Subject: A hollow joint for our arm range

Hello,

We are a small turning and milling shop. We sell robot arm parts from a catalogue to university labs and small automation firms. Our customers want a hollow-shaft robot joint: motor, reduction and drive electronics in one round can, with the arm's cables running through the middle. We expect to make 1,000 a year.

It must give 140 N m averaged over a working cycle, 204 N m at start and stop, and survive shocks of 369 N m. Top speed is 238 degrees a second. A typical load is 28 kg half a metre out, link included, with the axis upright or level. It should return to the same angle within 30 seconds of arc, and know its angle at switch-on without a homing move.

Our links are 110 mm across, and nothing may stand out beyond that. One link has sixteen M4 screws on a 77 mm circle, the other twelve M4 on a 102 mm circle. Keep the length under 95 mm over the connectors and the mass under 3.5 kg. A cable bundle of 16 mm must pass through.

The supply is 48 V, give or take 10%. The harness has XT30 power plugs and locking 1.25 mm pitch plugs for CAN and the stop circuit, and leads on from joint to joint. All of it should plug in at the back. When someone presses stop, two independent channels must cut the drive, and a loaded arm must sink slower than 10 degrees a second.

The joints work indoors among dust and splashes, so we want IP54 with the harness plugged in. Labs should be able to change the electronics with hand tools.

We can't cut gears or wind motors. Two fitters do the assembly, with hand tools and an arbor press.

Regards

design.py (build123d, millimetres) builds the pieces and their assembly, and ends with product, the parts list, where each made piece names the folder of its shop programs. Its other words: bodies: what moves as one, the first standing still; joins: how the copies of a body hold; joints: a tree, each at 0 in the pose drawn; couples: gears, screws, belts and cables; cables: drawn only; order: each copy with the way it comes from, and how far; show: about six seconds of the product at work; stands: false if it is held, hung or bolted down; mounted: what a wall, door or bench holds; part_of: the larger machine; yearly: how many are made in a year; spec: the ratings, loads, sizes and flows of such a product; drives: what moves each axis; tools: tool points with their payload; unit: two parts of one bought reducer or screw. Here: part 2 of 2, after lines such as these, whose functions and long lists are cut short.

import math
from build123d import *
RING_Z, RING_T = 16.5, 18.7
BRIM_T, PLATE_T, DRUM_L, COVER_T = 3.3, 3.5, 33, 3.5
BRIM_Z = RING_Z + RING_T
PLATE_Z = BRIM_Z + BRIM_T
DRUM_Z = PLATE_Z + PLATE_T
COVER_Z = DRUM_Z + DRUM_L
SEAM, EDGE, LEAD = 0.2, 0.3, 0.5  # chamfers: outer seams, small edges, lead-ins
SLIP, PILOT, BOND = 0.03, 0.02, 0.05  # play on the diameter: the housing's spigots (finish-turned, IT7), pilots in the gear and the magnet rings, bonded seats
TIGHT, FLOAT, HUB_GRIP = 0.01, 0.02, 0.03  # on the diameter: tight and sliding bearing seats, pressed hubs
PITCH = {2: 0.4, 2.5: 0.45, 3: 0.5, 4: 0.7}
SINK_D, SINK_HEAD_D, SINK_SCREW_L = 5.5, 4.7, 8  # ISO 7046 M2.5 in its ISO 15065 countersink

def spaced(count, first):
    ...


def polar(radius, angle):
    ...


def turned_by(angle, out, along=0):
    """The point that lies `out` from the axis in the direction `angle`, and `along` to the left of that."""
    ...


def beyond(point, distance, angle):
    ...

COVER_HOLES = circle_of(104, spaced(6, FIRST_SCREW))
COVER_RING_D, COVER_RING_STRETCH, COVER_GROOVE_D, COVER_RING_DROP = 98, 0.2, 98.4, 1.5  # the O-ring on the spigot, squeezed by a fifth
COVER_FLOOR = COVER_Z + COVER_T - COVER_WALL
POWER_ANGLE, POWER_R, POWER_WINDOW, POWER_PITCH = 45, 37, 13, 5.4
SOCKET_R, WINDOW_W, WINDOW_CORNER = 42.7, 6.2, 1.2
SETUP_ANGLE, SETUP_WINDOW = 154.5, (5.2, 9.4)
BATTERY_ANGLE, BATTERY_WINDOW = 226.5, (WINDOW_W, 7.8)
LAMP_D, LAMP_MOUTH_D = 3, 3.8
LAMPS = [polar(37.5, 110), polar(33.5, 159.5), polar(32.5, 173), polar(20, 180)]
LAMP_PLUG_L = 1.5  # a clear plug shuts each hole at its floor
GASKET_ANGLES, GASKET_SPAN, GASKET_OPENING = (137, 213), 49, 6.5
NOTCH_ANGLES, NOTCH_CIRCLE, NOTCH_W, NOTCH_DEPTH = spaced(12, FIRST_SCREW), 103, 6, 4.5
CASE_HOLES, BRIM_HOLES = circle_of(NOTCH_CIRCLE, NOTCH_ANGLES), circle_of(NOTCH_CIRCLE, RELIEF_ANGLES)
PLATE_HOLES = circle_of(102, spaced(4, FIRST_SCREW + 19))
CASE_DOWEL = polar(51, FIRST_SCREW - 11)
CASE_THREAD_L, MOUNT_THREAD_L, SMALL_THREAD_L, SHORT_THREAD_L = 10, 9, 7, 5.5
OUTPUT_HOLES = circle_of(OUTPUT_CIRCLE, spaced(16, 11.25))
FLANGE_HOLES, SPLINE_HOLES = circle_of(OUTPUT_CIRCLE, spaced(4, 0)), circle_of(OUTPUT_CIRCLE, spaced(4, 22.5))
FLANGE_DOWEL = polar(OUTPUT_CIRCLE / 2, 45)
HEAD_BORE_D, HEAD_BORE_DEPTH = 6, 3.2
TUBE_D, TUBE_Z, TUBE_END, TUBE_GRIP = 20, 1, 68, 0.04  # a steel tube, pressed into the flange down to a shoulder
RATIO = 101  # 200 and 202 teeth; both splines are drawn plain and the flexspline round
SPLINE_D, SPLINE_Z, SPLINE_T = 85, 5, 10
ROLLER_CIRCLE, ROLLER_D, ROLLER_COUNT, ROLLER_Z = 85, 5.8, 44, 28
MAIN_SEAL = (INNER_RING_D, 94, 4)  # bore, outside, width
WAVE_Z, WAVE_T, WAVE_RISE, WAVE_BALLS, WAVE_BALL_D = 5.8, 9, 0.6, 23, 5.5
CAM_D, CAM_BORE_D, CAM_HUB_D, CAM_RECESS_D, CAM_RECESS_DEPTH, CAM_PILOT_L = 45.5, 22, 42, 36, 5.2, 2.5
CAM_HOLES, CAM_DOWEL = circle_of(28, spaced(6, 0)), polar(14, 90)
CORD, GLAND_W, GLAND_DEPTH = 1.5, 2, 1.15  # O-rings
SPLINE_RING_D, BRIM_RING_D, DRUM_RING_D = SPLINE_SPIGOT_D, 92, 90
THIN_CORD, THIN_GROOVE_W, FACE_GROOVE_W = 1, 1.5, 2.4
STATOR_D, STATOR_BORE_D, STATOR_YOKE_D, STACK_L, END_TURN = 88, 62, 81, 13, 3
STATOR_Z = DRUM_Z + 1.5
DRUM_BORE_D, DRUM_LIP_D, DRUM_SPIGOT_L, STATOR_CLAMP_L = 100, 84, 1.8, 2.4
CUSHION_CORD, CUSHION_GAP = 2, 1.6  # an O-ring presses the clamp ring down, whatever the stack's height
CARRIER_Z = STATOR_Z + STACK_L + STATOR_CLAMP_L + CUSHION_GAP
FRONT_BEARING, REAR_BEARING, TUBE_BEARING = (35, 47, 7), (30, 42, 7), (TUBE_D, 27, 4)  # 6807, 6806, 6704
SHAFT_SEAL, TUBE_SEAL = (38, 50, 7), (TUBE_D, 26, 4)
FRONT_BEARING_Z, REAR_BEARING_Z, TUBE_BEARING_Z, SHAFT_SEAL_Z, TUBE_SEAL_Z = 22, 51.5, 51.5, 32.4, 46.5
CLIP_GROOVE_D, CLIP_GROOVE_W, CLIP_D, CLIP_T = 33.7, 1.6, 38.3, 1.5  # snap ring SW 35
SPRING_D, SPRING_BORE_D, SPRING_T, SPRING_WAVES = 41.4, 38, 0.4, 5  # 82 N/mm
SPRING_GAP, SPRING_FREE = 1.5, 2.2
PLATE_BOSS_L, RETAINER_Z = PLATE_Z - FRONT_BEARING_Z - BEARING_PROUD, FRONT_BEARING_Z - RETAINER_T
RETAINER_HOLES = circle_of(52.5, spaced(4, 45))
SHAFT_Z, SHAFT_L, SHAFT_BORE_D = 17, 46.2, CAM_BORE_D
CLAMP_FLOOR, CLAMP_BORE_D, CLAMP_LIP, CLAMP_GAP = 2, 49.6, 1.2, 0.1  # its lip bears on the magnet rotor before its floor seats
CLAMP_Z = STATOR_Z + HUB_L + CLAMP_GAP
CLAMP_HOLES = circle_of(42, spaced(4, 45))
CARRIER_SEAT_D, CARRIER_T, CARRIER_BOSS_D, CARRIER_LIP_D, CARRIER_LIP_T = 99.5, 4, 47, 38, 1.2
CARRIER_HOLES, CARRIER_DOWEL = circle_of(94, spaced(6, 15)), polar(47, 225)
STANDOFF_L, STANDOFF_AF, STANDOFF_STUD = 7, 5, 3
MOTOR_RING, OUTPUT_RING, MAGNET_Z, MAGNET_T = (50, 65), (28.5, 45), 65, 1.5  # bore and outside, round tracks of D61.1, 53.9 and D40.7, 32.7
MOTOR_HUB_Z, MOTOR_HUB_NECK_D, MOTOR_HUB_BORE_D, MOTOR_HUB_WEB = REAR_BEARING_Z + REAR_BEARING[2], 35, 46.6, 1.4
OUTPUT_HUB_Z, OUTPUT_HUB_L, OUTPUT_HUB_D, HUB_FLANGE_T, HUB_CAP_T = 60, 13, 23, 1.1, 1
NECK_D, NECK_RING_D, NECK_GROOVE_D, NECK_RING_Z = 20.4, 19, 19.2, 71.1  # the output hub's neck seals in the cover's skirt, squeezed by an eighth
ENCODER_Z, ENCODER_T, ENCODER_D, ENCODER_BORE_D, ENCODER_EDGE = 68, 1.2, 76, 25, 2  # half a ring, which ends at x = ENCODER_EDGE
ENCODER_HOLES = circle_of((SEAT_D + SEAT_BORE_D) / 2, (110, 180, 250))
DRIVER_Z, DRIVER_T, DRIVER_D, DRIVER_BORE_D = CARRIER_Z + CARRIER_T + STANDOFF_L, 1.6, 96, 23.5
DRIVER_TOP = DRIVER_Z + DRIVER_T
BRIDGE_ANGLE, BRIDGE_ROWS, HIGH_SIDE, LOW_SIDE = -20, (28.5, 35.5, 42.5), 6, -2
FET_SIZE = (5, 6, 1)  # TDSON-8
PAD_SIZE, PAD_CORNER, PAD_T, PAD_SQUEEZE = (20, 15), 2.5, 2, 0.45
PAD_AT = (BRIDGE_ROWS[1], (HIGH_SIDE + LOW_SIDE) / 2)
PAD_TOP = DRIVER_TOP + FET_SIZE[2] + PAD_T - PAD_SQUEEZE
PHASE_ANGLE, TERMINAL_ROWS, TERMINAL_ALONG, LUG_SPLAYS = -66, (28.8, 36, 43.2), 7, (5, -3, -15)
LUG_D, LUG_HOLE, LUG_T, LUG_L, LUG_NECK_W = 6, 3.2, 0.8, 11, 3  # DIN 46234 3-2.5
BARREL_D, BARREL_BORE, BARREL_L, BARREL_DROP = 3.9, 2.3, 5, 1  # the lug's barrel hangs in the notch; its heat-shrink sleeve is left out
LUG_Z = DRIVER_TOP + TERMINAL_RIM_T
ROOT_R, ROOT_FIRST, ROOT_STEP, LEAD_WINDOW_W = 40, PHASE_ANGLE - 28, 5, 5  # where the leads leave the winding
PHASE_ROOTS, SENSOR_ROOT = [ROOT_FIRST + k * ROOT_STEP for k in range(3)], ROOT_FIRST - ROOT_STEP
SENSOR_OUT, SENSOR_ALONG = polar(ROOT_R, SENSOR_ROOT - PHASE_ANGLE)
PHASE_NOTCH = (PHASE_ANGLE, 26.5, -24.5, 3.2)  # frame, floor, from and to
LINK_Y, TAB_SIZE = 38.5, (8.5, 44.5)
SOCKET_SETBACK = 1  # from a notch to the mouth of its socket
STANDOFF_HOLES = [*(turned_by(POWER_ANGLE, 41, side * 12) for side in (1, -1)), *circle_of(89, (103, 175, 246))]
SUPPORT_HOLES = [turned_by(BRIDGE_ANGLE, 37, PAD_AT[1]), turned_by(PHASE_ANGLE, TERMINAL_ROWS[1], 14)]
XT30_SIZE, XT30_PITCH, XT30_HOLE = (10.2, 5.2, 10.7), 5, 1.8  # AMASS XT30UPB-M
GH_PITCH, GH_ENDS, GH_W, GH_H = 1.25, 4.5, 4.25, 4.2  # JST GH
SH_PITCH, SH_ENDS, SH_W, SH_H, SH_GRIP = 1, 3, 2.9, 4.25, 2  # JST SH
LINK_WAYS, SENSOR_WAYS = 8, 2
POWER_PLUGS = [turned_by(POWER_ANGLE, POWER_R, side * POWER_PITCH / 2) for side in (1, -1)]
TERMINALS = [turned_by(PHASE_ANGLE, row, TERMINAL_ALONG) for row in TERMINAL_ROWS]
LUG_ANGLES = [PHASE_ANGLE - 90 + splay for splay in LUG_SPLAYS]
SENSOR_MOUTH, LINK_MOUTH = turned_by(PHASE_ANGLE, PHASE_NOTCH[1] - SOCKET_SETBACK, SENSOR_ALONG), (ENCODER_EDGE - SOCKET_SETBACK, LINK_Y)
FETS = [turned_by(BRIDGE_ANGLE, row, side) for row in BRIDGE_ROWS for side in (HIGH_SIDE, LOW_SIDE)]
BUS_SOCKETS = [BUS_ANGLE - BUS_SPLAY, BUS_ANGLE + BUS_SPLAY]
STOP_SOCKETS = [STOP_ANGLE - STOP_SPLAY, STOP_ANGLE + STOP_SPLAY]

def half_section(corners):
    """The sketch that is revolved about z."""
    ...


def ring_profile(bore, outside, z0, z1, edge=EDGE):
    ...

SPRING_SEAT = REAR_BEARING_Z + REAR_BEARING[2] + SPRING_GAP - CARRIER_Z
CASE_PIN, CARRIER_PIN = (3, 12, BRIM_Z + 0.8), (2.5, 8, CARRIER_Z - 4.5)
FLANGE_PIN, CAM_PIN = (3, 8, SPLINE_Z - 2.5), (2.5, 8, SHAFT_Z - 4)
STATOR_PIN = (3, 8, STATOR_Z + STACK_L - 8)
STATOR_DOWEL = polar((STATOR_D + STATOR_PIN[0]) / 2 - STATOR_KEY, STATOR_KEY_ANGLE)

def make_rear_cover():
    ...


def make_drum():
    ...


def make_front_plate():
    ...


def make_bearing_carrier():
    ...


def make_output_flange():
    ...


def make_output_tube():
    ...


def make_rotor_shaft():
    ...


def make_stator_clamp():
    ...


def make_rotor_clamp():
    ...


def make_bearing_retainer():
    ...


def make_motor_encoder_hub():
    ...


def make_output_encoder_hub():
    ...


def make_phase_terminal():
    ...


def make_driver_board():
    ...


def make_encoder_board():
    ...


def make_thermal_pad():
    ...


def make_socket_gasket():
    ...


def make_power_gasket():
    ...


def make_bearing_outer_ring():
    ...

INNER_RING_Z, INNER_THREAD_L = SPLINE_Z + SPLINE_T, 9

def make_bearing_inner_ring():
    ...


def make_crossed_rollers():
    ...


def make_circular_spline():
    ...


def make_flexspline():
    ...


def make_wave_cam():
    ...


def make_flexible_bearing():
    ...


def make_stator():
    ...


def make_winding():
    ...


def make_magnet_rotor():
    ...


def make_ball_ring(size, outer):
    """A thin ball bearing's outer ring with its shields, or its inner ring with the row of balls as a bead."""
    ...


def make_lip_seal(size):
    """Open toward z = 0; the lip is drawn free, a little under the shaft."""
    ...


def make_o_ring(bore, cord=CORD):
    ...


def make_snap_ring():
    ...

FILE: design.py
def make_wave_spring():
    """One turn with a gap, drawn at its free height about z = 0."""
    swing, middle = (SPRING_FREE - SPRING_T) / 2, (SPRING_D + SPRING_BORE_D) / 4
    with BuildPart() as spring:
        for angle in spaced(12 * SPRING_WAVES, 0)[:-1]:
            height = swing * math.sin(math.radians(SPRING_WAVES * angle))
            with BuildSketch(Plane((*polar(middle, angle), height), (*polar(1, angle), 0), (*polar(1, angle - 90), 0))):
                Rectangle((SPRING_D - SPRING_BORE_D) / 2, SPRING_T)
        loft()
    return spring.part


def make_magnet_ring(size):
    with BuildPart() as ring:
        revolve(half_section(ring_profile(*size, 0, MAGNET_T, SEAM)), Axis.Z)
    return ring.part


def make_dowel(pin):
    d, length, _ = pin
    with BuildPart() as dowel:
        revolve(half_section([(0, 0), (d, 0, d / 10), (d, length, d / 10), (0, length)]), Axis.Z)
    return dowel.part


def make_cap_screw(length):
    """ISO 4762 M3."""
    with BuildPart() as screw:
        revolve(half_section([(0, -length), (3, -length, 0.36), (3, 0), (5.5, 0), (5.5, 3, EDGE), (0, 3)]), Axis.Z)
        with BuildSketch(Plane.XY.offset(3)):
            RegularPolygon(2.5 / 2, 6, major_radius=False)
        extrude(amount=-1.65, mode=Mode.SUBTRACT)
    return screw.part


def make_button_screw(length):
    """ISO 7380 M3."""
    head_d, head_t, crown_d = 5.7, 1.65, 2.6
    with BuildPart() as screw:
        with BuildSketch(Plane.XZ):
            with BuildLine():
                Polyline((crown_d / 2, head_t), (0, head_t), (0, -length), (1.5 - EDGE, -length), (1.5, EDGE - length), (1.5, 0), (head_d / 2, 0), (head_d / 2, EDGE))
                RadiusArc((head_d / 2, EDGE), (crown_d / 2, head_t), -3)
            make_face()
        revolve(axis=Axis.Z)
        with BuildSketch(Plane.XY.offset(head_t)):
            RegularPolygon(2 / 2, 6, major_radius=False)
        extrude(amount=-1.1, mode=Mode.SUBTRACT)
    return screw.part


def cross_recess(top, span, depth):
    with BuildPart(mode=Mode.PRIVATE) as recess:
        for z, share in ((top - depth, 0.4), (top, 1)):
            with BuildSketch(Plane.XY.offset(z)):
                Rectangle(span * share, span / 4.5)
                Rectangle(span / 4.5, span * share)
        loft()
    return recess.part


def make_sunk_screw():
    """ISO 7046 M2.5."""
    recess = cross_recess(0, 2.9, 1.6)
    with BuildPart() as screw:
        revolve(half_section([(0, -SINK_SCREW_L), (2.5, -SINK_SCREW_L, EDGE), (2.5, (2.5 - SINK_D) / 2), (SINK_HEAD_D, (SINK_HEAD_D - SINK_D) / 2),
                              (SINK_HEAD_D, 0), (0, 0)]), Axis.Z)
        add(recess, mode=Mode.SUBTRACT)
    return screw.part


def make_pan_screw(d, length, head_t):
    """ISO 7045."""
    recess = cross_recess(head_t, 1.1 * d, 0.6 * d)
    with BuildPart() as screw:
        revolve(half_section([(0, -length), (d, -length, 0.12 * d), (d, 0), (2 * d, 0), (2 * d, head_t), (0, head_t)]), Axis.Z)
        fillet(screw.edges().group_by(Axis.Z)[-1], 0.4 * d)
        add(recess, mode=Mode.SUBTRACT)
    return screw.part


STANDOFF_THREAD_L = 5


def make_standoff():
    with BuildPart() as standoff:
        with BuildSketch():
            RegularPolygon(STANDOFF_AF / 2, 6, major_radius=False)
        extrude(amount=STANDOFF_L)
        revolve(half_section([(0, -STANDOFF_STUD), (2.5, -STANDOFF_STUD, EDGE), (2.5, 0), (0, 0)]), Axis.Z)
        with Locations((0, 0, STANDOFF_L)):
            Hole(2.5 / 2, STANDOFF_THREAD_L)
    return standoff.part


def make_ring_lug():
    """Its ring lies on z = 0, and its barrel toward +x."""
    with BuildPart() as lug:
        with BuildSketch():
            Circle(LUG_D / 2)
            Rectangle(LUG_L - BARREL_L, LUG_NECK_W, align=(Align.MIN, Align.CENTER))
            Circle(LUG_HOLE / 2, mode=Mode.SUBTRACT)
        extrude(amount=LUG_T)
        with BuildSketch(Plane.YZ.offset(LUG_L)):
            with Locations((0, -BARREL_DROP)):
                Circle(BARREL_D / 2)
                Circle(BARREL_BORE / 2, mode=Mode.SUBTRACT)
        extrude(amount=-BARREL_L)
    return lug.part


STANDING = (Align.CENTER, Align.CENTER, Align.MIN)


def make_lamp_plug():
    with BuildPart() as plug:
        Cylinder((LAMP_D - BOND) / 2, LAMP_PLUG_L, align=STANDING)
    return plug.part


def make_mosfet():
    with BuildPart() as mosfet:
        Box(*FET_SIZE, align=STANDING)
    return mosfet.part


def make_power_plug():
    """XT30UPB-M: a shroud, rounder at its minus end, round two pins."""
    length, width, height = XT30_SIZE
    with BuildPart() as plug:
        with BuildSketch() as shroud:
            Rectangle(length, width)
            fillet(shroud.vertices().group_by(Axis.X)[-1], 2.3)
            fillet(shroud.vertices().group_by(Axis.X)[0], 1.5)
        extrude(amount=height)
        with BuildSketch(Plane.XY.offset(height)):
            add(shroud.sketch)
            offset(amount=-0.5)
        extrude(amount=-6.5, mode=Mode.SUBTRACT)
        with Locations([(end * XT30_PITCH / 2, 0, 0) for end in (1, -1)]):
            Cylinder(1, height - 1.2, align=STANDING)
            Cylinder(XT30_HOLE / 2 - 0.05, 6)
        fillet(plug.edges().filter_by_position(Axis.Z, height - 1.3, height - 1.1), 0.7)
    return plug.part


def make_top_socket(ways, pitch, ends, width, height):
    """An upright JST socket; its row of pins runs along y."""
    length = (ways - 1) * pitch + ends
    with BuildPart() as socket:
        Box(width, length, height, align=STANDING)
        with BuildSketch(Plane.XY.offset(height)):
            Rectangle(width - 1.2, length - 2 * pitch + 0.5)
            if pitch == GH_PITCH:
                with Locations([(0.3 * width, side * (length / 2 - 0.6)) for side in (1, -1)]):
                    Rectangle(0.5, 0.5)
        extrude(amount=1 - height, mode=Mode.SUBTRACT)
        with GridLocations(0, pitch, 1, ways):
            with Locations((-0.1 * width, 0)):
                Box(0.25 * width, 0.25, height - 0.7, align=STANDING)
    return socket.part


def sh_size(ways):
    return (ways - 1) * SH_PITCH + SH_ENDS, SH_H, SH_W


def make_side_socket(size, wall):
    """It hangs under a board at z = 0, with its mouth at y = 0 toward +y."""
    width, length, height = size
    with BuildPart() as socket:
        Box(width, length, height, align=(Align.CENTER, Align.MAX, Align.MAX))
        extrude(plug_nose(size, wall), amount=0.7 * length, mode=Mode.SUBTRACT)
    return socket.part


def plug_nose(size, wall):
    """The section that a plug and its socket share, keyed by two cut corners."""
    width, _, height = size
    with BuildSketch(Plane.XZ, mode=Mode.PRIVATE) as nose:
        with Locations((0, -height / 2)):
            Rectangle(width - 2 * wall, height - 2 * wall)
        chamfer(nose.vertices().group_by(Axis.Y)[0], wall)
    return nose.sketch


def make_side_plug(size, wall, grip):
    width, length, height = size
    with BuildPart() as plug:
        extrude(plug_nose(size, wall - TIGHT), amount=0.7 * length)
        with Locations((0, 0, -height / 2)):
            Box(width, grip, height - 0.2, align=(Align.CENTER, Align.MIN, Align.CENTER))
    return plug.part


def at(z, point=(0, 0), angle=0, down=False):
    return Pos(*point, z) * Rot(0, 0, angle) * Rot(180 * down, 0, 0)


GASKET_Z = DRIVER_TOP - 0.9  # the foam is drawn at its free thickness, into board and cover
CASE_SCREW_L, FLANGE_SCREW_L, CAM_SCREW_L, CARRIER_SCREW_L, BRIM_SCREW_L, TERMINAL_SCREW_L = 30, 20, 12, 10, 8, 5

if __name__ == "__main__":
    sunk_screw, mosfet, power_plug, standoff = make_sunk_screw(), make_mosfet(), make_power_plug(), make_standoff()
    case_screw, flange_screw, cam_screw, carrier_screw = map(make_cap_screw, (CASE_SCREW_L, FLANGE_SCREW_L, CAM_SCREW_L, CARRIER_SCREW_L))
    brim_screw, terminal_screw = map(make_button_screw, (BRIM_SCREW_L, TERMINAL_SCREW_L))
    pan_screw, encoder_screw = make_pan_screw(2.5, 6, 2.1), make_pan_screw(2, 5, 1.6)
    bus_socket, stop_socket, battery_socket = (make_top_socket(ways, GH_PITCH, GH_ENDS, GH_W, GH_H) for ways in (3, 4, 2))
    link_socket, link_plug = make_side_socket(sh_size(LINK_WAYS), 0.4), make_side_plug(sh_size(LINK_WAYS), 0.4, SH_GRIP)
    brim_o_ring, spline_o_ring, small_dowel = make_o_ring(BRIM_RING_D), make_o_ring(SPLINE_RING_D), make_dowel(CAM_PIN)
    terminal, lug = make_phase_terminal(), make_ring_lug()
    sensor_place = at(DRIVER_TOP, SENSOR_MOUTH, PHASE_ANGLE + 90, down=True)
    link_places = [at(ENCODER_Z, LINK_MOUTH, -90), at(DRIVER_TOP, LINK_MOUTH, 90, down=True)]
    socket_gasket, lamp_plug = make_socket_gasket(), make_lamp_plug()
    assembly = Compound(children=[
        at(DRUM_Z) * make_drum(),  # Drum-1
        at(COVER_Z) * make_rear_cover(),  # Rear cover-1
        at(PLATE_Z) * make_front_plate(),  # Front plate-1
        at(CARRIER_Z) * make_bearing_carrier(),  # Bearing carrier-1
        at(0) * make_output_flange(),  # Output flange-1
        at(TUBE_Z) * make_output_tube(),  # Output tube-1
        at(SHAFT_Z) * make_rotor_shaft(),  # Rotor shaft-1
        at(STATOR_Z + STACK_L) * make_stator_clamp(),  # Stator clamp-1
        at(CLAMP_Z) * make_rotor_clamp(),  # Rotor clamp-1
        at(RETAINER_Z) * make_bearing_retainer(),  # Bearing retainer-1
        at(MOTOR_HUB_Z) * make_motor_encoder_hub(),  # Motor encoder hub-1
        at(OUTPUT_HUB_Z) * make_output_encoder_hub(),  # Output encoder hub-1
        at(DRIVER_Z) * make_driver_board(),  # Driver board-1
        at(ENCODER_Z) * make_encoder_board(),  # Encoder board-1
        *[at(DRIVER_TOP, p) * terminal for p in TERMINALS],  # Phase terminal
        at(PAD_TOP - PAD_T, turned_by(BRIDGE_ANGLE, *PAD_AT), BRIDGE_ANGLE) * make_thermal_pad(),  # Thermal pad-1
        *[at(GASKET_Z, angle=a) * socket_gasket for a in GASKET_ANGLES],  # Socket gasket
        at(GASKET_Z, polar(POWER_R, POWER_ANGLE), POWER_ANGLE) * make_power_gasket(),  # Power gasket-1
        *[at(COVER_FLOOR, p) * lamp_plug for p in LAMPS],  # Lamp plug
        at(RING_Z) * make_bearing_outer_ring(),  # Bearing outer ring-1
        at(INNER_RING_Z) * make_bearing_inner_ring(),  # Bearing inner ring-1
        at(ROLLER_Z) * make_crossed_rollers(),  # Crossed rollers-1
        at(RING_Z + EDGE + MAIN_SEAL[2], down=True) * make_lip_seal(MAIN_SEAL),  # Output seal-1
        at(SPLINE_Z) * make_circular_spline(),  # Circular spline-1
        at(BRIM_Z) * make_flexspline(),  # Flexspline-1
        at(WAVE_Z) * make_wave_cam(),  # Wave generator cam-1
        at(WAVE_Z) * make_flexible_bearing(),  # Wave generator bearing-1
        at(STATOR_Z) * make_stator(),  # Stator-1
        at(STATOR_Z) * make_winding(),  # Stator winding-1
        at(STATOR_Z) * make_magnet_rotor(),  # Magnet rotor-1
        at(FRONT_BEARING_Z) * make_ball_ring(FRONT_BEARING, True),  # Front bearing outer-1
        at(FRONT_BEARING_Z) * make_ball_ring(FRONT_BEARING, False),  # Front bearing inner-1
        at(REAR_BEARING_Z) * make_ball_ring(REAR_BEARING, True),  # Rear bearing outer-1
        at(REAR_BEARING_Z) * make_ball_ring(REAR_BEARING, False),  # Rear bearing inner-1
        at(TUBE_BEARING_Z) * make_ball_ring(TUBE_BEARING, True),  # Tube bearing outer-1
        at(TUBE_BEARING_Z) * make_ball_ring(TUBE_BEARING, False),  # Tube bearing inner-1
        at(SHAFT_SEAL_Z) * make_lip_seal(SHAFT_SEAL),  # Shaft seal-1
        at(TUBE_SEAL_Z) * make_lip_seal(TUBE_SEAL),  # Tube seal-1
        *[at(z - GLAND_DEPTH / 2) * brim_o_ring for z in (PLATE_Z, BRIM_Z)],  # Brim O-ring
        at(SPLINE_Z + GLAND_DEPTH / 2) * spline_o_ring,  # Flange O-ring-1
        at(INNER_RING_Z - GLAND_DEPTH / 2) * spline_o_ring,  # Spline O-ring-1
        at(DRUM_Z - GLAND_DEPTH / 2) * make_o_ring(DRUM_RING_D),  # Drum O-ring-1
        at(COVER_Z - COVER_RING_DROP) * make_o_ring(COVER_RING_D + COVER_RING_STRETCH, THIN_CORD),  # Cover O-ring-1
        at(NECK_RING_Z) * make_o_ring(NECK_GROOVE_D, THIN_CORD),  # Neck O-ring-1
        at(CARRIER_Z - CUSHION_GAP / 2) * make_o_ring(DRUM_LIP_D, CUSHION_CORD),  # Stator O-ring-1
        at(FRONT_BEARING_Z - CLIP_T) * make_snap_ring(),  # Snap ring-1
        at(CARRIER_Z + SPRING_SEAT - SPRING_GAP / 2) * make_wave_spring(),  # Wave spring-1
        at(MAGNET_Z) * make_magnet_ring(MOTOR_RING),  # Motor encoder ring-1
        at(MAGNET_Z) * make_magnet_ring(OUTPUT_RING),  # Output encoder ring-1
        at(CASE_PIN[2], CASE_DOWEL) * make_dowel(CASE_PIN),  # Case dowel-1
        at(FLANGE_PIN[2], FLANGE_DOWEL) * make_dowel(FLANGE_PIN),  # Flange dowel-1
        at(STATOR_PIN[2], STATOR_DOWEL) * make_dowel(STATOR_PIN),  # Stator dowel-1
        at(CARRIER_PIN[2], CARRIER_DOWEL) * small_dowel,  # Small dowel-1
        at(CAM_PIN[2], CAM_DOWEL) * small_dowel,  # Small dowel-2
        *[at(COVER_Z + COVER_T, p) * sunk_screw for p in COVER_HOLES],  # Cover screw
        *[at(PLATE_Z + SEAM, p, down=True) * sunk_screw for p in PLATE_HOLES],  # Plate screw
        *[at(RETAINER_Z, p, down=True) * pan_screw for p in RETAINER_HOLES],  # Retainer screw
        *[at(CLAMP_Z + CLAMP_FLOOR, p) * sunk_screw for p in CLAMP_HOLES],  # Clamp screw
        *[at(RING_Z + NOTCH_DEPTH, p, down=True) * case_screw for p in CASE_HOLES],  # Case screw
        *[at(PLATE_Z, p) * brim_screw for p in BRIM_HOLES],  # Brim screw
        *[at(SPLINE_Z + HEAD_BORE_DEPTH, p, down=True) * cam_screw for p in SPLINE_HOLES],  # Spline screw
        *[at(HEAD_BORE_DEPTH, p, down=True) * flange_screw for p in FLANGE_HOLES],  # Flange screw
        *[at(WAVE_Z + CAM_RECESS_DEPTH, p, down=True) * cam_screw for p in CAM_HOLES],  # Cam screw
        *[at(CARRIER_Z + CARRIER_T, p) * carrier_screw for p in CARRIER_HOLES],  # Carrier screw
        *[at(CARRIER_Z + CARRIER_T, p) * standoff for p in STANDOFF_HOLES],  # Standoff
        *[at(CARRIER_Z + CARRIER_T, p) * standoff for p in SUPPORT_HOLES],  # Board support
        *[at(DRIVER_TOP, p) * pan_screw for p in STANDOFF_HOLES],  # Driver screw
        *[at(ENCODER_Z + ENCODER_T, p) * encoder_screw for p in ENCODER_HOLES],  # Encoder screw
        *[at(DRIVER_TOP, p, BRIDGE_ANGLE) * mosfet for p in FETS],  # MOSFET
        *[at(DRIVER_TOP, p, POWER_ANGLE) * power_plug for p in POWER_PLUGS],  # Power plug
        *[at(DRIVER_TOP, polar(SOCKET_R, a), a) * bus_socket for a in BUS_SOCKETS],  # CAN socket
        *[at(DRIVER_TOP, polar(SOCKET_R, a), a) * stop_socket for a in STOP_SOCKETS],  # Stop socket
        at(DRIVER_TOP, polar(SOCKET_R, BATTERY_ANGLE), BATTERY_ANGLE) * battery_socket,  # Battery socket-1
        at(DRIVER_TOP, polar(SOCKET_R, SETUP_ANGLE), SETUP_ANGLE) * make_top_socket(5, SH_PITCH, SH_ENDS, SH_W, SH_H),  # Setup socket-1
        *[at(LUG_Z, p, a) * lug for p, a in zip(TERMINALS, LUG_ANGLES)],  # Ring lug
        *[at(LUG_Z + LUG_T, p) * terminal_screw for p in TERMINALS],  # Terminal screw
        sensor_place * make_side_socket(sh_size(SENSOR_WAYS), 0.4),  # Thermistor socket-1
        sensor_place * make_side_plug(sh_size(SENSOR_WAYS), 0.4, SH_GRIP),  # Thermistor plug-1
        *[place * link_socket for place in link_places],  # Encoder socket
        *[place * link_plug for place in link_places],  # Encoder plug
    ])


def copies(name, count):
    return [f"{name}-{k + 1}" for k in range(count)]


def made(folder, material, finish):
    return {"folder": folder, "material": material, "finish": finish}


def bought(name, material, finish, grams, **more):
    return {"bought": name, "material": material, "finish": finish, "grams": grams, **more}


def thread(male, d, z0, z1, point=(0, 0)):
    return {"male": male, "d": d, "pitch": PITCH[d], "from": [*point, z0], "to": [*point, z1]}


def lead(d, finish, *stations):
    """A cable on the housing through (point, z, heading). Without a heading it runs straight up there."""
    return {"d": d, "finish": finish, "through": [
        ["housing", [*point, z], [*polar(1, *heading), 0] if heading else UP] for point, z, *heading in stations]}


def motor_lead(d, finish, root, bend, end, z, heading):
    """It rises from the winding at `root`, and turns in an arc of the radius `bend` toward its end."""
    way = math.degrees(math.atan2(end[1] - root[1], end[0] - root[0]))
    return lead(d, finish, (root, WINDING_TOP), (root, z - bend), (beyond(root, bend, way), z, way), (end, z, heading))


def encoder_lead(y):
    plug, low, high = LINK_MOUTH[0] + SH_GRIP, ENCODER_Z - SH_AXIS, DRIVER_TOP + SH_AXIS
    loop = plug + LINK_SLACK
    return lead(THIN_LEAD_D, "grey plastic", ((plug, y), low, 0), ((loop, y), low, 0), ((loop + (high - low) / 2, y), (low + high) / 2),
                ((loop, y), high, 180), ((plug, y), high, 180))


def side_by_side(count, middle, pitch):
    return [middle + (k - (count - 1) / 2) * pitch for k in range(count)]


GEAR = "strain wave reducer unit, size 25, hat type, 101:1, with crossed roller bearing"
MOTOR = "frameless motor 88 x 13, 48 V 620 W, 2.0 N m, 18 A, with winding thermistor"
ALUMINIUM, SILVER, BEARING_STEEL = "aluminium 6061-T6", "aluminium", "bearing steel 100Cr6"
SUNK_SCREW = bought("countersunk screw ISO 7046 M2.5x8, cross recess", "stainless steel 304", "stainless steel", 0.35,
                    threads=[thread(True, 2.5, (2.5 - SINK_D) / 2, -SINK_SCREW_L)])
UP, DOWN = [0, 0, 1], [0, 0, -1]
WINDING_TOP, SH_AXIS = STATOR_Z + STACK_L + END_TURN + 0.4, SH_W / 2
PHASE_LEAD_D, PHASE_BEND, THIN_LEAD_D, THIN_BEND, LINK_SLACK = 2, 7.5, 0.7, 4, 3
STANDOFF_THREADS = [thread(True, 2.5, 0, -STANDOFF_STUD), thread(False, 2.5, STANDOFF_L, STANDOFF_L - STANDOFF_THREAD_L)]
OUTPUT_BEARING = ["Bearing outer ring-1", "Bearing inner ring-1", "Crossed rollers-1", "Output seal-1"]
SOLDERED = [*copies("MOSFET", 6), "Power plug-1", *copies("CAN socket", 2), *copies("Stop socket", 2), "Battery socket-1", "Setup socket-1",
            *copies("Phase terminal", 3), "Thermistor socket-1", "Encoder socket-2"]
GASKETS, LAMP_PLUGS = [*copies("Socket gasket", 2), "Power gasket-1"], copies("Lamp plug", 4)

product = {
    "name": "Hollow-shaft robot joint 110, ratio 101",
    "yearly": 1000,
    "pieces": {
        "Drum": made("drum", ALUMINIUM, SILVER),
        "Rear cover": made("rear_cover", ALUMINIUM, SILVER),
        "Front plate": made("front_plate", ALUMINIUM, SILVER),
        "Bearing carrier": made("bearing_carrier", ALUMINIUM, SILVER),
        "Output flange": made("output_flange", "aluminium 7075-T6", SILVER),
        "Output tube": made("output_tube", "stainless steel 420", "stainless steel"),
        "Rotor shaft": made("rotor_shaft", "alloy steel 42CrMo4", "steel"),
        "Stator clamp": made("stator_clamp", ALUMINIUM, SILVER),
        "Rotor clamp": made("rotor_clamp", ALUMINIUM, SILVER),
        "Bearing retainer": made("bearing_retainer", "stainless steel 304", "stainless steel"),
        "Motor encoder hub": made("motor_encoder_hub", "free-cutting steel 11SMnPb30", "blackened steel"),
        "Output encoder hub": made("output_encoder_hub", "free-cutting steel 11SMnPb30", "blackened steel"),
        "Phase terminal": made("phase_terminal", "brass C360", "tin"),
        "Driver board": made("driver_board", "FR4", "black plastic"),
        "Encoder board": made("encoder_board", "FR4", "black plastic"),
        "Thermal pad": made("thermal_pad", "silicone", "light blue rubber"),  # a soft, ceramic-filled gap pad of 6 W/m K
        "Socket gasket": made("socket_gasket", "foam", "black rubber"),  # closed-cell EPDM with a sticky back
        "Power gasket": made("power_gasket", "foam", "black rubber"),
        "Lamp plug": bought("light pipe rod, 3 mm", "acrylic", "clear", 0.01),
        # The gear's and the motor's weights are estimates; about 20 g of grease are left out
        "Bearing outer ring": bought(GEAR, BEARING_STEEL, "blackened steel", 450, threads=[
            thread(False, 3, RING_T, RING_T - SMALL_THREAD_L, p) for p in BRIM_HOLES]),
        "Bearing inner ring": bought(GEAR, BEARING_STEEL, "steel", 285, threads=[
            thread(False, d, 0, INNER_THREAD_L, p) for points, d in ((OUTPUT_HOLES, 4), (FLANGE_HOLES + SPLINE_HOLES, 3)) for p in points]),
        "Crossed rollers": bought(GEAR, BEARING_STEEL, "steel", 52),
        "Output seal": bought(GEAR, "rubber NBR", "black rubber", 10),
        "Circular spline": bought(GEAR, "ductile iron", "steel", 175),
        "Flexspline": bought(GEAR, "alloy steel 42CrMo4", "steel", 120),
        "Wave generator cam": bought(GEAR, "steel C45", "steel", 75),
        "Wave generator bearing": bought(GEAR, BEARING_STEEL, "steel", 55),
        "Stator": bought(MOTOR, "electrical steel M270-35A", "dark grey paint", 195),
        "Stator winding": bought(MOTOR, "copper", "copper", 150),
        "Magnet rotor": bought(MOTOR, "steel", "nickel", 78),  # NdFeB magnets on a steel yoke, as one solid
        "Front bearing outer": bought("ball bearing 6807-2Z, 35 x 47 x 7", BEARING_STEEL, "steel", 17),
        "Front bearing inner": bought("ball bearing 6807-2Z, 35 x 47 x 7", BEARING_STEEL, "steel", 13),
        "Rear bearing outer": bought("ball bearing 6806-2Z, 30 x 42 x 7", BEARING_STEEL, "steel", 15),
        "Rear bearing inner": bought("ball bearing 6806-2Z, 30 x 42 x 7", BEARING_STEEL, "steel", 11),
        "Tube bearing outer": bought("ball bearing 6704-2Z, 20 x 27 x 4", BEARING_STEEL, "steel", 3.3),
        "Tube bearing inner": bought("ball bearing 6704-2Z, 20 x 27 x 4", BEARING_STEEL, "steel", 2.6),
        "Shaft seal": bought("rotary shaft lip seal 38 x 50 x 7", "rubber FKM", "brown rubber", 10),
        "Tube seal": bought("rotary shaft lip seal G 20 x 26 x 4", "rubber NBR", "black rubber", 1),
        "Brim O-ring": {"bought": f"ORING {BRIM_RING_D}x{CORD}", "material": "rubber NBR"},
        "Flange O-ring": {"bought": f"ORING {SPLINE_RING_D}x{CORD}", "material": "rubber NBR"},
        "Spline O-ring": {"bought": f"ORING {SPLINE_RING_D}x{CORD}", "material": "rubber NBR"},
        "Drum O-ring": {"bought": f"ORING {DRUM_RING_D}x{CORD}", "material": "rubber NBR"},
        "Cover O-ring": {"bought": f"ORING {COVER_RING_D}x{THIN_CORD}", "material": "rubber NBR"},
        "Neck O-ring": {"bought": f"ORING {NECK_RING_D}x{THIN_CORD}", "material": "rubber FKM"},
        "Stator O-ring": {"bought": f"ORING {DRUM_LIP_D}x{CUSHION_CORD}", "material": "rubber FKM"},
        "Snap ring": bought("snap ring SW 35 (retaining clip for shafts)", "spring steel", "blackened steel", 2.9, flexible=True),
        "Wave spring": bought("wave spring washer for a 42 mm bearing, 57 N at 1.5 mm", "spring steel", "steel", 0.7, flexible=True),
        "Motor encoder ring": bought("nonius magnet ring 50 x 65, 64 pole pairs of 1.5 mm", "bonded ferrite on steel", "dark brown plastic", 11),
        "Output encoder ring": bought("nonius magnet ring 28.5 x 45, 32 pole pairs of 2 mm", "bonded ferrite on steel", "dark brown plastic", 8),
        "Case dowel": {"bought": "ISO2338 3x12"},
        "Flange dowel": {"bought": "ISO2338 3x8"},
        "Stator dowel": {"bought": "ISO2338 3x8"},
        "Small dowel": {"bought": "ISO2338 2.5x8"},
        "Cover screw": SUNK_SCREW,
        "Plate screw": SUNK_SCREW,
        "Retainer screw": {"bought": "ISO7045 M2.5x6"},
        "Clamp screw": SUNK_SCREW,
        "Case screw": {"bought": f"ISO4762 M3x{CASE_SCREW_L}", "finish": "blackened steel"},
        "Brim screw": {"bought": f"ISO7380 M3x{BRIM_SCREW_L}"},
        "Spline screw": {"bought": f"ISO4762 M3x{CAM_SCREW_L}", "finish": "blackened steel"},
        "Flange screw": {"bought": f"ISO4762 M3x{FLANGE_SCREW_L}", "finish": "blackened steel"},
        "Cam screw": {"bought": f"ISO4762 M3x{CAM_SCREW_L}", "finish": "blackened steel"},
        "Carrier screw": {"bought": f"ISO4762 M3x{CARRIER_SCREW_L}", "finish": "blackened steel"},
        "Driver screw": {"bought": "ISO7045 M2.5x6"},
        "Encoder screw": {"bought": "ISO7045 M2x5"},
        "Terminal screw": {"bought": f"ISO7380 M3x{TERMINAL_SCREW_L}"},
        "Standoff": bought("hex standoff M2.5 x 7, male and female", "brass C360", "brass", 1.2, threads=STANDOFF_THREADS),
        "Board support": bought("nylon hex standoff M2.5 x 7, male and female", "PA6-GF30", "black plastic", 0.2, threads=STANDOFF_THREADS),
        "MOSFET": bought("MOSFET BSC035N10NS5, 100 V 100 A", "epoxy", "black plastic", 0.1),
        "Power plug": bought("power connector XT30UPB-M, 15 A continuous, 30 A peak", "PA6", "#c87a1e plastic", 1.1),
        "CAN socket": bought("connector JST GH BM03B-GHS-TBT", "PA6", "#d8cdb0 plastic", 0.15),
        "Stop socket": bought("connector JST GH BM04B-GHS-TBT", "PA6", "#d8cdb0 plastic", 0.2),
        "Battery socket": bought("connector JST GH BM02B-GHS-TBT", "PA6", "#d8cdb0 plastic", 0.1),
        "Setup socket": bought("connector JST SH BM05B-SRSS-TB", "PA6", "#d8cdb0 plastic", 0.1),
        "Ring lug": bought("crimp ring terminal DIN 46234 3-2.5, M3, 30 A", "copper", "tin", 0.6),
        "Thermistor socket": bought("connector JST SH SM02B-SRSS-TB", "PA6", "#d8cdb0 plastic", 0.1),
        "Thermistor plug": bought("plug JST SH SHR-02V-S", "PA6", "white plastic", 0.05),

        "Encoder socket": bought("connector JST SH SM08B-SRSS-TB", "PA6", "#d8cdb0 plastic", 0.2),
        "Encoder plug": bought("plug JST SH SHR-08V-S", "PA6", "white plastic", 0.1),
    },
    # It stands bolted on its output flange, as the base joint of an arm does, and the housing carries the next link round.
    # Rollers and balls circle at about half speed, and the wave generator bearing's outer ring stays with the flexspline
    "bodies": {
        "output": ["Output flange-1", "Output tube-1", "Circular spline-1", "Bearing inner ring-1", "Crossed rollers-1", "Flange O-ring-1",
                   "Spline O-ring-1", "Flange dowel-1", *copies("Flange screw", 4), *copies("Spline screw", 4), "Tube bearing inner-1",
                   "Output encoder hub-1", "Output encoder ring-1", "Neck O-ring-1"],
        "housing": ["Drum-1", "Rear cover-1", "Front plate-1", "Bearing carrier-1", "Stator clamp-1", "Bearing retainer-1", "Bearing outer ring-1",
                    "Output seal-1", "Flexspline-1", "Stator-1", "Stator winding-1", "Front bearing outer-1", "Rear bearing outer-1", "Shaft seal-1",
                    "Wave spring-1", *copies("Brim O-ring", 2), "Case dowel-1", "Stator dowel-1", "Small dowel-1", *copies("Cover screw", 6),
                    *copies("Plate screw", 4), *copies("Retainer screw", 4), *copies("Case screw", 12), *copies("Brim screw", 4),
                    *copies("Carrier screw", 6), *copies("Standoff", 5), *copies("Board support", 2), *copies("Driver screw", 5),
                    *copies("Encoder screw", 3), "Driver board-1", "Encoder board-1", "Thermal pad-1", *SOLDERED, "Power plug-2", "Encoder socket-1",
                    *copies("Ring lug", 3), *copies("Terminal screw", 3), "Thermistor plug-1", *copies("Encoder plug", 2), "Stator O-ring-1",
                    "Drum O-ring-1", "Cover O-ring-1", *GASKETS, *LAMP_PLUGS],
        "rotor": ["Rotor shaft-1", "Magnet rotor-1", "Rotor clamp-1", *copies("Clamp screw", 4), "Wave generator cam-1", "Wave generator bearing-1",
                  *copies("Cam screw", 6), "Small dowel-2", "Front bearing inner-1", "Rear bearing inner-1", "Tube bearing outer-1", "Tube seal-1",
                  "Snap ring-1", "Motor encoder hub-1", "Motor encoder ring-1"],
    },
    "joins": [
        ["Stator-1", "Drum-1", "glue"], ["Magnet rotor-1", "Rotor shaft-1", "glue"],
        ["Motor encoder ring-1", "Motor encoder hub-1", "glue"], ["Output encoder ring-1", "Output encoder hub-1", "glue"],
        ["Front bearing inner-1", "Rotor shaft-1", "press"], ["Rear bearing inner-1", "Rotor shaft-1", "press"],
        ["Tube bearing outer-1", "Rotor shaft-1", "glue"], ["Tube seal-1", "Rotor shaft-1", "press"], ["Shaft seal-1", "Front plate-1", "press"],
        ["Output encoder hub-1", "Output tube-1", "press"], ["Motor encoder hub-1", "Rotor shaft-1", "press"],
        ["Output tube-1", "Output flange-1", "press"], ["Snap ring-1", "Rotor shaft-1", "snap"],
        *[[seal, "Rear cover-1", "glue"] for seal in GASKETS + LAMP_PLUGS],
        ["Case dowel-1", "Drum-1", "press"], ["Small dowel-1", "Drum-1", "press"], ["Stator dowel-1", "Drum-1", "press"],
        ["Small dowel-2", "Rotor shaft-1", "press"], ["Flange dowel-1", "Output flange-1", "press"],
        *[[part, "Driver board-1", "solder"] for part in [*SOLDERED, "Power plug-2"]], ["Encoder socket-1", "Encoder board-1", "solder"],
        # The plugs hold by their sprung contacts and friction locks, and pull out by hand
        ["Thermistor plug-1", "Thermistor socket-1", "press"],
        ["Encoder plug-1", "Encoder socket-1", "press"], ["Encoder plug-2", "Encoder socket-2", "press"],
    ],
    "joints": [
        {"name": "output", "type": "hinge", "on": "output", "moves": "housing", "at": [0, 0, ROLLER_Z], "axis": DOWN},
        {"name": "rotor", "type": "hinge", "on": "housing", "moves": "rotor", "at": [0, 0, STATOR_Z], "axis": UP},
    ],
    "couples": [{"follows": "rotor", "drive": "output", "ratio": RATIO, "between": ["Wave generator bearing-1", "Circular spline-1"], "unit": True}],
    # 140 N m is the limit for the mean load of a duty cycle; the thermistors in the winding and at the MOSFETs lower it when the joint is hot
    "drives": [{"joint": "output", "by": ["Stator-1", "Magnet rotor-1"], "rated": 140, "peak": 204, "speed": 238, "brake": False}],
    # The joint has no rated payload: its 140 N m hold 28 kg on a link of 0.5 m, which bolts to this face
    "tools": [{"on": "Bearing outer ring-1", "at": [0, 0, RING_Z], "payload_kg": 28}],
    # Rails: 48 V, 14 A at the rated point (21 A peak) from the robot's supply, which has the fuse, the precharge and the braking resistor.
    # It comes in at one XT30, which bears 15 A for all joints of a chain together; a joint that works at its rating has a feed of its own.
    # 5 V 0.3 A from the step-down converter; 3.3 V 0.1 A from the linear regulator; 3.6 V from the outside battery, through a diode, for
    # the turn counter only.
    # Motor: 18 A (26.3 A peak) from the driver board's six-MOSFET bridge, by three 16 AWG PTFE leads with ring lugs on screw terminals.
    # There is no fan: the links that the joint is bolted to take its heat.
    # Winding thermistor: an analogue input of the controller, by its pair and the two-way plug.
    # Both encoders and the turn counter: the controller's SPI, by the eight-way flat lead.
    # Stop button: outside, with two 24 V loops through the stop sockets. Either loop, when open, blocks the three high sides in hardware.
    # The controller then shorts the winding through the low sides, so that the rated load sinks at about 6 degrees a second. There is no
    # holding brake: an axis that must hold its load without power needs one outside.
    "cables": [
        *[motor_lead(PHASE_LEAD_D, colour, polar(ROOT_R, root), PHASE_BEND, beyond(terminal, LUG_L, angle), LUG_Z - BARREL_DROP, angle + 180)
          for root, terminal, angle, colour in zip(PHASE_ROOTS, TERMINALS, LUG_ANGLES, ("black plastic", "yellow plastic", "red plastic"))],
        *[motor_lead(THIN_LEAD_D, "white plastic", turned_by(PHASE_ANGLE, SENSOR_OUT, along), THIN_BEND,
                     turned_by(PHASE_ANGLE, PHASE_NOTCH[1] - SOCKET_SETBACK + SH_GRIP, along), DRIVER_TOP + SH_AXIS, PHASE_ANGLE + 180)
          for along in side_by_side(SENSOR_WAYS, SENSOR_ALONG, SH_PITCH)],
        *[encoder_lead(y) for y in side_by_side(LINK_WAYS, LINK_Y, SH_PITCH)],
    ],
    # Every screw goes in with medium threadlocker, except those of the terminals
    "order": [
        {"put": ["Drum-1"]},
        {"put": ["Stator dowel-1", "Small dowel-1"], "from": UP, "travel": 30},
        {"put": ["Stator-1", "Stator winding-1"], "from": UP, "travel": 45},
        {"put": ["Case dowel-1"], "from": DOWN, "travel": 15},
        {"group": "front", "steps": [
            {"put": ["Front plate-1"]},
            {"put": ["Front bearing outer-1", "Front bearing inner-1"], "from": DOWN, "travel": 15},
            {"put": ["Bearing retainer-1"], "from": DOWN, "travel": 10},
            {"put": copies("Retainer screw", 4), "from": DOWN, "travel": 15},
            {"put": ["Shaft seal-1", "Drum O-ring-1"], "from": UP, "travel": 15}]},
        {"put": ["@front"], "from": DOWN, "travel": 20},
        {"put": copies("Plate screw", 4), "from": DOWN, "travel": 30},
        {"group": "rotor", "steps": [
            {"put": ["Rotor shaft-1"]},
            {"put": ["Small dowel-2"], "from": DOWN, "travel": 10},
            {"put": ["Magnet rotor-1"], "from": UP, "travel": 25},
            {"put": ["Rotor clamp-1"], "from": UP, "travel": 20},
            {"put": copies("Clamp screw", 4), "from": UP, "travel": 25},
            {"put": ["Rear bearing outer-1", "Rear bearing inner-1"], "from": UP, "travel": 15},
            {"put": ["Tube seal-1"], "from": UP, "travel": 20},
            {"put": ["Tube bearing outer-1", "Tube bearing inner-1"], "from": UP, "travel": 15}]},
        {"put": ["@rotor"], "from": UP, "travel": 70},
        {"put": ["Stator clamp-1", "Wave spring-1"], "from": UP, "travel": 25},
        {"put": ["Stator O-ring-1"], "from": UP, "travel": 25},
        {"put": ["Bearing carrier-1"], "from": UP, "travel": 30},
        {"put": copies("Carrier screw", 6), "from": UP, "travel": 25},
        {"put": [*copies("Standoff", 5), *copies("Board support", 2)], "from": UP, "travel": 20},
        {"group": "motor encoder", "steps": [{"put": ["Motor encoder hub-1"]}, {"put": ["Motor encoder ring-1"], "from": UP, "travel": 5}]},
        {"put": ["@motor encoder"], "from": UP, "travel": 20},
        {"put": ["Snap ring-1"], "from": DOWN, "travel": 15},
        # The gear unit comes so from its maker, centred on its spigots and held by its own eight screws
        {"group": "gear", "steps": [
            {"put": OUTPUT_BEARING},
            {"put": ["Spline O-ring-1"], "from": DOWN, "travel": 5},
            {"put": ["Circular spline-1"], "from": DOWN, "travel": 10},
            {"put": copies("Spline screw", 4), "from": DOWN, "travel": 20},
            {"put": ["Brim O-ring-2"], "from": UP, "travel": 5},
            {"put": ["Flexspline-1"], "from": UP, "travel": 35},
            {"put": copies("Brim screw", 4), "from": UP, "travel": 15},
            {"put": ["Brim O-ring-1"], "from": UP, "travel": 5}]},
        {"put": ["@gear"], "from": DOWN, "travel": 40},
        {"put": copies("Case screw", 12), "from": DOWN, "travel": 50},
        # The wave generator goes in at the flexspline's mouth, turned a little as the teeth find each other
        {"put": ["Wave generator cam-1", "Wave generator bearing-1"], "from": DOWN, "travel": 20},
        {"put": copies("Cam screw", 6), "from": DOWN, "travel": 25},
        {"put": ["Flange O-ring-1"], "from": DOWN, "travel": 10},
        {"group": "flange", "steps": [{"put": ["Output flange-1"]}, {"put": ["Output tube-1", "Flange dowel-1"], "from": UP, "travel": 15}]},
        {"put": ["@flange"], "from": DOWN, "travel": 70},
        {"put": copies("Flange screw", 4), "from": DOWN, "travel": 30},
        {"group": "output encoder", "steps": [{"put": ["Output encoder hub-1"]}, {"put": ["Output encoder ring-1"], "from": UP, "travel": 10}]},
        {"put": ["@output encoder"], "from": UP, "travel": 20},
        {"group": "reader", "steps": [
            {"put": ["Encoder board-1"]},
            {"put": ["Encoder socket-1"], "from": DOWN, "travel": 5},
            {"put": ["Encoder plug-1"], "from": [1, 0, 0], "travel": 6}]},
        {"put": ["@reader"], "from": UP, "travel": 20},
        {"put": copies("Encoder screw", 3), "from": UP, "travel": 15},
        {"put": ["Neck O-ring-1"], "from": UP, "travel": 10},
        {"group": "driver", "steps": [
            {"put": ["Driver board-1"]},
            {"put": SOLDERED, "from": UP, "travel": 10},
            {"put": ["Power plug-2"], "from": UP, "travel": 15}]},
        {"put": ["@driver"], "from": UP, "travel": 20},  # all leads stand up through its notches
        {"put": copies("Driver screw", 5), "from": UP, "travel": 20},
        {"put": ["Encoder plug-2"], "from": [1, 0, 0], "travel": 4},
        {"put": ["Thermistor plug-1"], "from": [*polar(1, PHASE_ANGLE), 0], "travel": 4},
        {"put": copies("Ring lug", 3), "from": UP, "travel": 10},
        {"put": copies("Terminal screw", 3), "from": UP, "travel": 15},
        {"put": ["Thermal pad-1"], "from": UP, "travel": 15},
        {"group": "cover", "steps": [
            {"put": ["Rear cover-1"]}, {"put": LAMP_PLUGS, "from": DOWN, "travel": 15}, {"put": GASKETS, "from": DOWN, "travel": 15},
            {"put": ["Cover O-ring-1"], "from": DOWN, "travel": 10}]},
        {"put": ["@cover"], "from": UP, "travel": 20},
        {"put": copies("Cover screw", 6), "from": UP, "travel": 20},
    ],
    "show": [{"move": {"output": 200}, "seconds": 2}, {"move": {"output": -160}, "seconds": 2.5}, {"move": {"output": 0}, "seconds": 1.5}],
    "stands": False,
    "mounted": ["Output flange-1"],
    "part_of": "robot arm",
    "spec": {"size": [110, 110, 84], "grams": 3100, "volts": 48, "watts": 620, "ip": 54,
             "mates": [["Output flange-1", "PCD 77"], ["Bearing outer ring-1", "PCD 102"]],
             "loads": [{"joint": "output", "newton_metres": 369}]},
}
